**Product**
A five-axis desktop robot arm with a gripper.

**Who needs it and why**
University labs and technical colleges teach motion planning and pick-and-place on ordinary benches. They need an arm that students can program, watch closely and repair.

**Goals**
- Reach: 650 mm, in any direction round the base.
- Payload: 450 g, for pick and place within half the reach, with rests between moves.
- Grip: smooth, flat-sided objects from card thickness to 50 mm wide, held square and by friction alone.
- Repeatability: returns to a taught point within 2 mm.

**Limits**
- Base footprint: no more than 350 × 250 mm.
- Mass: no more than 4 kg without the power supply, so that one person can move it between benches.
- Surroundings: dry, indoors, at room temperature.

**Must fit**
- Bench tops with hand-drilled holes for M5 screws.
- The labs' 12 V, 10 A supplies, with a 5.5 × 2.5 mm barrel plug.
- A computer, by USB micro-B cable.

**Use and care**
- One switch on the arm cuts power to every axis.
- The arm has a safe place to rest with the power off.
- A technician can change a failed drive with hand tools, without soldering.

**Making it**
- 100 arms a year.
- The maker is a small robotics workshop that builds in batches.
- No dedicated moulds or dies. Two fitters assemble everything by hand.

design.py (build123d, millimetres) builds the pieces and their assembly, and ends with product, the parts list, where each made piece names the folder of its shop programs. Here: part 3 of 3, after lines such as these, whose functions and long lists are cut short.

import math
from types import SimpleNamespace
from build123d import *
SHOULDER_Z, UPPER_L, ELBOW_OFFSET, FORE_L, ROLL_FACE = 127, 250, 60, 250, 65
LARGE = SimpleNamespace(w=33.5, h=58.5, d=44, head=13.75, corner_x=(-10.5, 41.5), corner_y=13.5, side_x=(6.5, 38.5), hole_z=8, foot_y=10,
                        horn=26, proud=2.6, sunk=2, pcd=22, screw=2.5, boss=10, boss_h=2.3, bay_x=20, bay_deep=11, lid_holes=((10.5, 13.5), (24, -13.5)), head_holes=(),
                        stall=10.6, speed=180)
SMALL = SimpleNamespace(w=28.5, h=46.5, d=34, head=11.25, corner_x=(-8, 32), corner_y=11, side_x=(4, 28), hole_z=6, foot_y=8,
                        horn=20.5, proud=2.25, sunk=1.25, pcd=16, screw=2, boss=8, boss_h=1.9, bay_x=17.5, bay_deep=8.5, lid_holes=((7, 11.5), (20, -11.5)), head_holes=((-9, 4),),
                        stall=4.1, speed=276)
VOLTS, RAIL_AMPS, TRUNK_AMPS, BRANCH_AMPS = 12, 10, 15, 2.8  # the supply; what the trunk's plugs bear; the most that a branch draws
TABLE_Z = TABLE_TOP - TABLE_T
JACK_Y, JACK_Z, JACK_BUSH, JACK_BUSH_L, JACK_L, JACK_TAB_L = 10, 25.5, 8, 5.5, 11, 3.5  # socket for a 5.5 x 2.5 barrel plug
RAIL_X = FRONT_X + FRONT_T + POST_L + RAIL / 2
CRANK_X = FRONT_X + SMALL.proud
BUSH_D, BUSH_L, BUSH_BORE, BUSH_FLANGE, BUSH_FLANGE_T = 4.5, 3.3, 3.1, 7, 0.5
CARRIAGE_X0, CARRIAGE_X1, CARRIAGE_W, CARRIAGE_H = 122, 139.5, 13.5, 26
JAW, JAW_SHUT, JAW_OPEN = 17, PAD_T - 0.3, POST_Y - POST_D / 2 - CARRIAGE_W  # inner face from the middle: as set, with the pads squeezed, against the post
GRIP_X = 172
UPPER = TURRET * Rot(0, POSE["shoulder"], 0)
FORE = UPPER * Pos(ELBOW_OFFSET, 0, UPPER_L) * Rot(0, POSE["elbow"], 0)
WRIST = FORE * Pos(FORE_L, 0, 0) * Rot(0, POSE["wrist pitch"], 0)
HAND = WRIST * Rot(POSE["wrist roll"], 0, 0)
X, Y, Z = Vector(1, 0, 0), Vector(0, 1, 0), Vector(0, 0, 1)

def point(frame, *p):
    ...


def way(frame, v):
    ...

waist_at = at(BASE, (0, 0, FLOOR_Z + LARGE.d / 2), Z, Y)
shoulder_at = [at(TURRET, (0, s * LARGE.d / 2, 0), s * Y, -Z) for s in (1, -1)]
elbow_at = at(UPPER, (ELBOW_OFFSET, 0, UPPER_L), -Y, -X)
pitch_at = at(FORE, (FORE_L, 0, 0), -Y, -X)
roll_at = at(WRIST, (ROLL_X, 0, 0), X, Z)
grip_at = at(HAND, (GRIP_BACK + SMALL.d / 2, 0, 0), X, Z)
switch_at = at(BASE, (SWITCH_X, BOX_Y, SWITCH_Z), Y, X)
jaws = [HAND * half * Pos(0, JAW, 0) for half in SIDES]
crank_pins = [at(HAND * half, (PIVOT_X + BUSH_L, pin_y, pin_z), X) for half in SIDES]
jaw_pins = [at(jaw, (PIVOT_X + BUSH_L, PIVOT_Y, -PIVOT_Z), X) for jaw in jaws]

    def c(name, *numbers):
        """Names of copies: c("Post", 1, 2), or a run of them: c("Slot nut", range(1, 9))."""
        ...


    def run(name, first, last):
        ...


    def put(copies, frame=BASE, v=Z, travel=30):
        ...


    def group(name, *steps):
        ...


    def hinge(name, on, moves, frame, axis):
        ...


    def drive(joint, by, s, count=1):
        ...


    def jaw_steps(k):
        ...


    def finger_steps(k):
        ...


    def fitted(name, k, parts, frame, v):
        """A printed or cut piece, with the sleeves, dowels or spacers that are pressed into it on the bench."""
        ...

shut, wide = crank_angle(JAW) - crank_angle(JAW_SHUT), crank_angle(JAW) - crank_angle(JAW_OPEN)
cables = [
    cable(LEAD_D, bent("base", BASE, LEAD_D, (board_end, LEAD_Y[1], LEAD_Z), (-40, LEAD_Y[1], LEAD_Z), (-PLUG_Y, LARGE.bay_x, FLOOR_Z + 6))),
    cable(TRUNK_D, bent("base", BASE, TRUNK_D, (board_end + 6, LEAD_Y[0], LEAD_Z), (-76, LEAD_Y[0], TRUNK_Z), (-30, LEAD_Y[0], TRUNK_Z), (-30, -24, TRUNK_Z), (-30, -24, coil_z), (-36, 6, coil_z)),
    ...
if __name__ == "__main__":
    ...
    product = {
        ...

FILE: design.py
        "bodies": {
            "base": c("Lower plate"),
            "rocker": c("Switch rocker"),
            "turret": c("Large horn") + c("Waist hub") + c("Hub shim") + run("Hub screw", 1, 4) + c("Inner ring") + c("Turntable") + c("Servo foot") + run("Foot screw", 1, 8) + run("Turntable screw", 1, 4)
            + run("Hub flange screw", 1, 4) + c("Grommet") + c("Large servo", 2, 3) + run("Case screw", 5, 12) + c("Bus plug", 2, 3) + c("Cover frame") + c("Cover plate") + run("Cover screw", 1, 6)
            + c("Shoulder board") + c("Shoulder board screw", 1, 2),
            "upper arm": c("Large horn", 2, 3) + c("Shoulder fork", 1, 2) + run("Large horn screw", 1, 10) + c("Upper arm") + run("Shoulder link screw", 1, 8) + run("Slot nut", 1, 12) + c("Cable clip") + c("Forearm pad") + c("Pad screw", 1, 2) + c("Slot nut", 21, 22)
            + c("Left elbow bracket") + c("Right elbow bracket") + run("Elbow link screw", 1, 4) + run("Bracket screw", 1, 4) + c("Large servo", 4) + run("Case screw", 13, 14) + c("Bus plug", 4)
            + c("Large idler hub") + c("Idler screw", 1) + run("Horn sleeve", 1, 10) + run("Servo dowel", 1, 4),
            "forearm": c("Large horn", 4) + c("Large idler") + c("Elbow fork", 1, 2) + run("Large horn screw", 11, 20) + c("Forearm") + run("Elbow link screw", 5, 8) + run("Slot nut", 13, 20)
            + c("Wrist bracket", 1, 2) + run("Wrist link screw", 1, 4) + run("Bracket screw", 5, 8) + c("Small servo", 1) + run("Case screw", 15, 16) + c("Bus plug", 5, 6) + c("Small idler hub") + c("Idler screw", 2)
            + run("Horn sleeve", 11, 20) + run("Servo dowel", 5, 8),
            "wrist": c("Small horn", 1) + c("Small idler") + c("Wrist plate", 1, 2) + run("Small horn screw", 1, 10) + run("Wrist spacer", 1, 8) + run("Roll servo screw", 1, 8) + c("Small servo", 2)
            + run("Case screw", 17, 20) + c("Bus plug", 7, 8),
            "hand": c("Small horn", 2) + c("Back plate") + run("Roll horn screw", 1, 4) + c("Gripper spacer") + c("Gripper servo") + c("Bus plug", 9) + c("Front plate") + run("Case bolt", 1, 4)
            + c("Post", 1, 2) + c("Post screw", 1, 2) + c("Rail"),
            "crank": c("Gripper horn") + c("Crank") + run("Small horn screw", 11, 14) + c("Pivot bush", 1, 2) + c("Crank pivot screw", 1, 2),
            **{f"{name} link": c("Gripper link", k) for k, name in ((1, "left"), (2, "right"))},
            **{f"{name} jaw": c("Carriage", k) + c("Finger", k) + c("Grip pad", k) + c("Finger insert", k) + c("Finger screw", k) + c("Pivot bush", 2 + k) + c("Jaw pivot screw", k) + c("Lock screw", k)
               for k, name in ((1, "left"), (2, "right"))},
        },
        "joins": [[copy, host, "press"] for copies, host in (
            (run("Plate insert", 1, 12), "Upper plate-1"), (run("Drum insert", 1, 8), "Drum-1"), (run("Box insert", 1, 12), "Box-1"), (c("Finger insert", 1), "Carriage-1"), (c("Finger insert", 2), "Carriage-2"),
            (run("Horn sleeve", 1, 5), "Shoulder fork-1"), (run("Horn sleeve", 6, 10), "Shoulder fork-2"), (run("Horn sleeve", 11, 15), "Elbow fork-1"), (run("Horn sleeve", 16, 20), "Elbow fork-2"),
            (c("Servo dowel", 1, 2), "Left elbow bracket-1"), (c("Servo dowel", 3, 4), "Right elbow bracket-1"), (c("Servo dowel", 5, 6), "Wrist bracket-1"), (c("Servo dowel", 7, 8), "Wrist bracket-2"),
            (run("Wrist spacer", 1, 4), "Wrist plate-1"), (run("Wrist spacer", 5, 8), "Wrist plate-2"), *((c("Bus plug", k), f"Large servo-{k}") for k in range(1, 5)),
            (c("Bus plug", 5, 6), "Small servo-1"), (c("Bus plug", 7, 8), "Small servo-2"), (c("Bus plug", 9), "Gripper servo-1"), (c("Bus plug", 10), "Bus adapter-1")) for copy in copies]
        + [["Cable clip-1", "Upper arm-1", "snap"], ["Power switch-1", "Box-1", "snap"], ["Grip pad-1", "Finger-1", "glue"], ["Grip pad-2", "Finger-2", "glue"]],
        "joints": [
            hinge("waist", "base", "turret", Pos(0, 0, TABLE_Z), Z), hinge("shoulder", "turret", "upper arm", UPPER, Y), hinge("elbow", "upper arm", "forearm", FORE, Y),
            hinge("wrist pitch", "forearm", "wrist", WRIST, Y), hinge("wrist roll", "wrist", "hand", HAND * Pos(ROLL_FACE, 0, 0), X),
            {"name": "gripper", "type": "hinge", "on": "hand", "moves": "crank", "at": point(HAND, CRANK_X, 0, 0), "axis": way(HAND, X), "range": [round(shut + 0.1, 1), round(wide - 0.1, 1)]},
            *[{"name": f"{name} link", "type": "hinge", "on": "crank", "moves": f"{name} link", "at": point(pin, 0, 0, -BUSH_L / 2), "axis": way(HAND, X)} for name, pin in zip(("left", "right"), crank_pins)],
            *[{"name": f"{name} jaw", "type": "slide", "on": "hand", "moves": f"{name} jaw", "at": point(jaw, RAIL_X, CARRIAGE_W / 2, 0), "axis": way(jaw, Y), "range": [JAW_SHUT - JAW, JAW_OPEN - JAW]}
              for name, jaw in zip(("left", "right"), jaws)],
            {"name": "power", "type": "hinge", "on": "base", "moves": "rocker", "at": point(switch_at, 0, 0, 1), "axis": way(switch_at, Y), "range": [-20, 0], "holds_by": ["Power switch-1", "Switch rocker-1"]},
        ],
        "loops": [{"between": [f"{name} link", f"{name} jaw"], "at": point(pin, 0, 0, -BUSH_L / 2), "axis": way(HAND, X)} for name, pin in zip(("left", "right"), jaw_pins)],
        "drives": [
            drive("waist", ["Large servo-1", "Large horn-1"], LARGE), drive("shoulder", ["Large servo-2", "Large horn-2"], LARGE, 2),
            drive("elbow", ["Large servo-4", "Large horn-4"], LARGE), drive("wrist pitch", ["Small servo-1", "Small horn-1"], SMALL),
            drive("wrist roll", ["Small servo-2", "Small horn-2"], SMALL), drive("gripper", ["Gripper servo-1", "Gripper horn-1"], SMALL)],
        # The payload is for pick and place within half reach, with rests. Held for good, the servos' rated torques allow 140 g there, and 30 g at full reach.
        "tools": [{"on": "Rail-1", "at": point(HAND, GRIP_X, 0, 0), "payload_kg": 0.45}],
        "cables": cables,
        "order": [  # each lead is laid as its plugs go in, before the piece that covers it; the leads have no steps of their own
            {"put": c("Upper plate")}, put(run("Plate insert", 1, 12), v=-Z, travel=10), put(c("Lower plate"), v=-Z), put(run("Plate screw", 1, 12), v=-Z),
            group("drum", {"put": c("Drum")}, put(run("Drum insert", 1, 4), v=-Z), put(run("Drum insert", 5, 8)),
                  group("waist servo", {"put": c("Large servo", 1) + c("Large horn", 1)}, put(run("Case screw", 1, 4), waist_at), put(c("Bus plug", 1), waist_at, -Z)),
                  put(["@waist servo"], travel=70), put(run("Waist servo screw", 1, 4), v=-Z)),
            put(["@drum"]), put(run("Drum screw", 1, 4), v=-Z), put(c("Grommet", 2), v=-X, travel=12),
            group("box", {"put": c("Box")}, put(run("Box insert", 1, 4), v=-Z), put(run("Box insert", 5, 12)), put(c("Bus adapter")), put(run("Adapter screw", 1, 2), v=-Z),
                  put(c("Bus plug", 10), v=X, travel=8), put(c("Hub board")), put(run("Board screw", 1, 4)),
                  {"put": c("Barrel socket"), "path": [[JACK_BUSH_L + 0.5, 0, 0], [0, 0, 20]]}, put(c("Socket nut"), v=-X, travel=8), put(c("Power switch") + c("Switch rocker"), v=Y)),
            put(["@box"]), put(run("Box screw", 1, 4), v=-Z),
            put(c("Lid")), put(c("Cradle")), put(run("Thumb screw", 1, 4), travel=15),
            put(c("Waist hub")), put(run("Hub screw", 1, 4)), put(c("Outer ring") + c("Inner ring")), put(run("Ring screw", 1, 4)), put(c("Hub shim")),
            group("turret", {"put": c("Turntable")}, put(c("Servo foot")),
                  *[step for k, place in enumerate(shoulder_at) for step in (
                      group(f"shoulder servo {k + 1}", {"put": c("Large servo", 2 + k) + c("Large horn", 2 + k)}, put(run("Case screw", 5 + 4 * k, 8 + 4 * k), place), put(c("Bus plug", 2 + k), place, -Z)),
                      put([f"@shoulder servo {k + 1}"], travel=65))],
                  put(run("Foot screw", 1, 8), v=-Z)),
            put(["@turret"]), put(run("Hub flange screw", 1, 4), travel=10), put(run("Turntable screw", 1, 4), travel=15), put(c("Grommet"), travel=12),
            group("cover", {"put": c("Cover frame")}, put(c("Shoulder board"), v=-X, travel=15), put(c("Shoulder board screw", 1, 2), v=-X, travel=15)),
            put(["@cover"], v=X), put(c("Cover plate"), v=X), put(run("Cover screw", 1, 6), v=X),
            # Each link goes onto one horn from the side, with one half of its fork; the other half follows from the other side.
            fitted("Shoulder fork", 1, run("Horn sleeve", 1, 5), UPPER, Y), fitted("Shoulder fork", 2, run("Horn sleeve", 6, 10), UPPER, -Y),
            fitted("Left elbow bracket", 1, c("Servo dowel", 1, 2), UPPER, -Y), fitted("Right elbow bracket", 1, c("Servo dowel", 3, 4), UPPER, Y),
            group("elbow servo", {"put": c("Large servo", 4) + c("Large horn", 4)}, put(run("Case screw", 13, 14), elbow_at), put(c("Bus plug", 4), elbow_at, -Z),
                  put(c("Large idler hub") + c("Large idler"), elbow_at, -Z), put(c("Idler screw", 1), elbow_at, -Z)),
            group("upper arm", {"put": c("Upper arm")}, put(run("Slot nut", 1, 8), UPPER, -Z), put(run("Slot nut", 9, 12), UPPER, Z), put(c("Slot nut", 21, 22), UPPER, Z, 120),
                  put(["@shoulder fork 1"], UPPER, Y), put(c("Shoulder link screw", 2, 4), UPPER, -X, 15), put(c("Shoulder link screw", 5, 7), UPPER, X, 15),
                  put(["@left elbow bracket 1"], UPPER, Y), put(run("Elbow link screw", 1, 2), UPPER, Y), put(["@elbow servo"], UPPER, -Y), put(run("Bracket screw", 1, 2), UPPER, Y),
                  put(["@right elbow bracket 1"], UPPER, -Y), put(run("Bracket screw", 3, 4), UPPER, -Y), put(run("Elbow link screw", 3, 4), UPPER, -Y)),
            put(["@upper arm"], UPPER, Y), put(run("Large horn screw", 1, 5), UPPER, Y), put(["@shoulder fork 2"], UPPER, -Y), put(run("Large horn screw", 6, 10), UPPER, -Y),
            put(c("Shoulder link screw", 1, 3), UPPER, -X, 15), put(c("Shoulder link screw", 6, 8), UPPER, X, 15), put(c("Cable clip"), UPPER, X),
            put(c("Forearm pad"), UPPER, X), put(c("Pad screw", 1, 2), UPPER, X, 15),
            fitted("Elbow fork", 1, run("Horn sleeve", 11, 15), FORE, Y), fitted("Elbow fork", 2, run("Horn sleeve", 16, 20), FORE, -Y),
            fitted("Wrist bracket", 1, c("Servo dowel", 5, 6), FORE, -Y), fitted("Wrist bracket", 2, c("Servo dowel", 7, 8), FORE, Y),
            group("pitch servo", {"put": c("Small servo", 1) + c("Small horn", 1)}, put(run("Case screw", 15, 16), pitch_at), put(c("Bus plug", 5, 6), pitch_at, -Z),
                  put(c("Small idler hub") + c("Small idler"), pitch_at, -Z), put(c("Idler screw", 2), pitch_at, -Z)),
            group("forearm", {"put": c("Forearm")}, put(run("Slot nut", 13, 16), FORE, -X), put(run("Slot nut", 17, 20), FORE, X),
                  put(["@elbow fork 2"], FORE, -Y), put(run("Elbow link screw", 7, 8), FORE, -Y),
                  put(["@wrist bracket 2"], FORE, -Y), put(run("Wrist link screw", 3, 4), FORE, -Y), put(["@pitch servo"], FORE, Y), put(run("Bracket screw", 7, 8), FORE, -Y),
                  put(["@wrist bracket 1"], FORE, Y), put(run("Bracket screw", 5, 6), FORE, Y), put(run("Wrist link screw", 1, 2), FORE, Y)),
            put(["@forearm"], FORE, -Y), put(run("Large horn screw", 16, 20), FORE, -Y),
            put(["@elbow fork 1"], FORE, Y), put(run("Large horn screw", 11, 15), FORE, Y), put(run("Elbow link screw", 5, 6), FORE, Y),
            fitted("Wrist plate", 1, run("Wrist spacer", 1, 4), WRIST, -Y), fitted("Wrist plate", 2, run("Wrist spacer", 5, 8), WRIST, Y),
            group("wrist", {"put": c("Small servo", 2) + c("Small horn", 2)}, put(run("Case screw", 17, 20), roll_at), put(c("Bus plug", 7, 8), roll_at, -Z),
                  put(["@wrist plate 2"], WRIST, -Y), put(run("Roll servo screw", 5, 8), WRIST, -Y)),
            put(["@wrist"], WRIST, -Y), put(run("Small horn screw", 6, 10), WRIST, -Y),
            put(["@wrist plate 1"], WRIST, Y), put(run("Small horn screw", 1, 5), WRIST, Y), put(run("Roll servo screw", 1, 4), WRIST, Y),
            put(c("Back plate"), HAND, X), put(run("Roll horn screw", 1, 4), HAND, X), put(c("Gripper spacer"), HAND, X),
            group("gripper servo", {"put": c("Gripper servo") + c("Gripper horn")}, put(c("Bus plug", 9), grip_at, -Z)),
            put(["@gripper servo"], HAND, X), put(c("Front plate"), HAND, X), put(run("Case bolt", 1, 4), HAND, X, 50),
            put(c("Crank"), HAND, X), put(run("Small horn screw", 11, 14), HAND, X),
            group("rail", {"put": c("Rail")}, jaw_steps(1), put(["@jaw 1"], jaws[0], Y, 60), jaw_steps(2), put(["@jaw 2"], jaws[1], Y, 60), put(c("Post", 1, 2), HAND, -X, 15)),
            put(["@rail"], HAND, X), put(c("Post screw", 1, 2), HAND, -X, 12), put(c("Pivot bush", 1, 2), HAND, X, 8), put(c("Crank pivot screw", 1, 2), HAND, X, 10),
            *finger_steps(1), *finger_steps(2),
        ],
        "show": [
            {"move": {"waist": -35, "shoulder": 70, "elbow": -30, "wrist pitch": 15, "wrist roll": -44, "gripper": 45}, "seconds": 1.5},
            {"move": {"shoulder": 73, "elbow": -10.5, "wrist pitch": -1.5}, "seconds": 0.8},
            {"move": {"gripper": -50}, "seconds": 0.5},
            {"move": {"shoulder": 55, "elbow": -30, "wrist pitch": 20}, "seconds": 0.8},
            {"move": {"waist": 60, "wrist roll": 46}, "seconds": 1.1},
            {"move": {"shoulder": 73, "elbow": -10.5, "wrist pitch": -1.5}, "seconds": 0.8},
            {"move": {"gripper": 45}, "seconds": 0.5},
            {"move": {"waist": 0, "shoulder": 0, "elbow": 0, "wrist pitch": 0, "wrist roll": 0, "gripper": 0}, "seconds": 1.5}],
        "stands": False, "mounted": c("Lower plate"),  # screwed to the table through its four slots
        "spec": {"grams": 3200, "volts": VOLTS, "watts": VOLTS * RAIL_AMPS},
    }
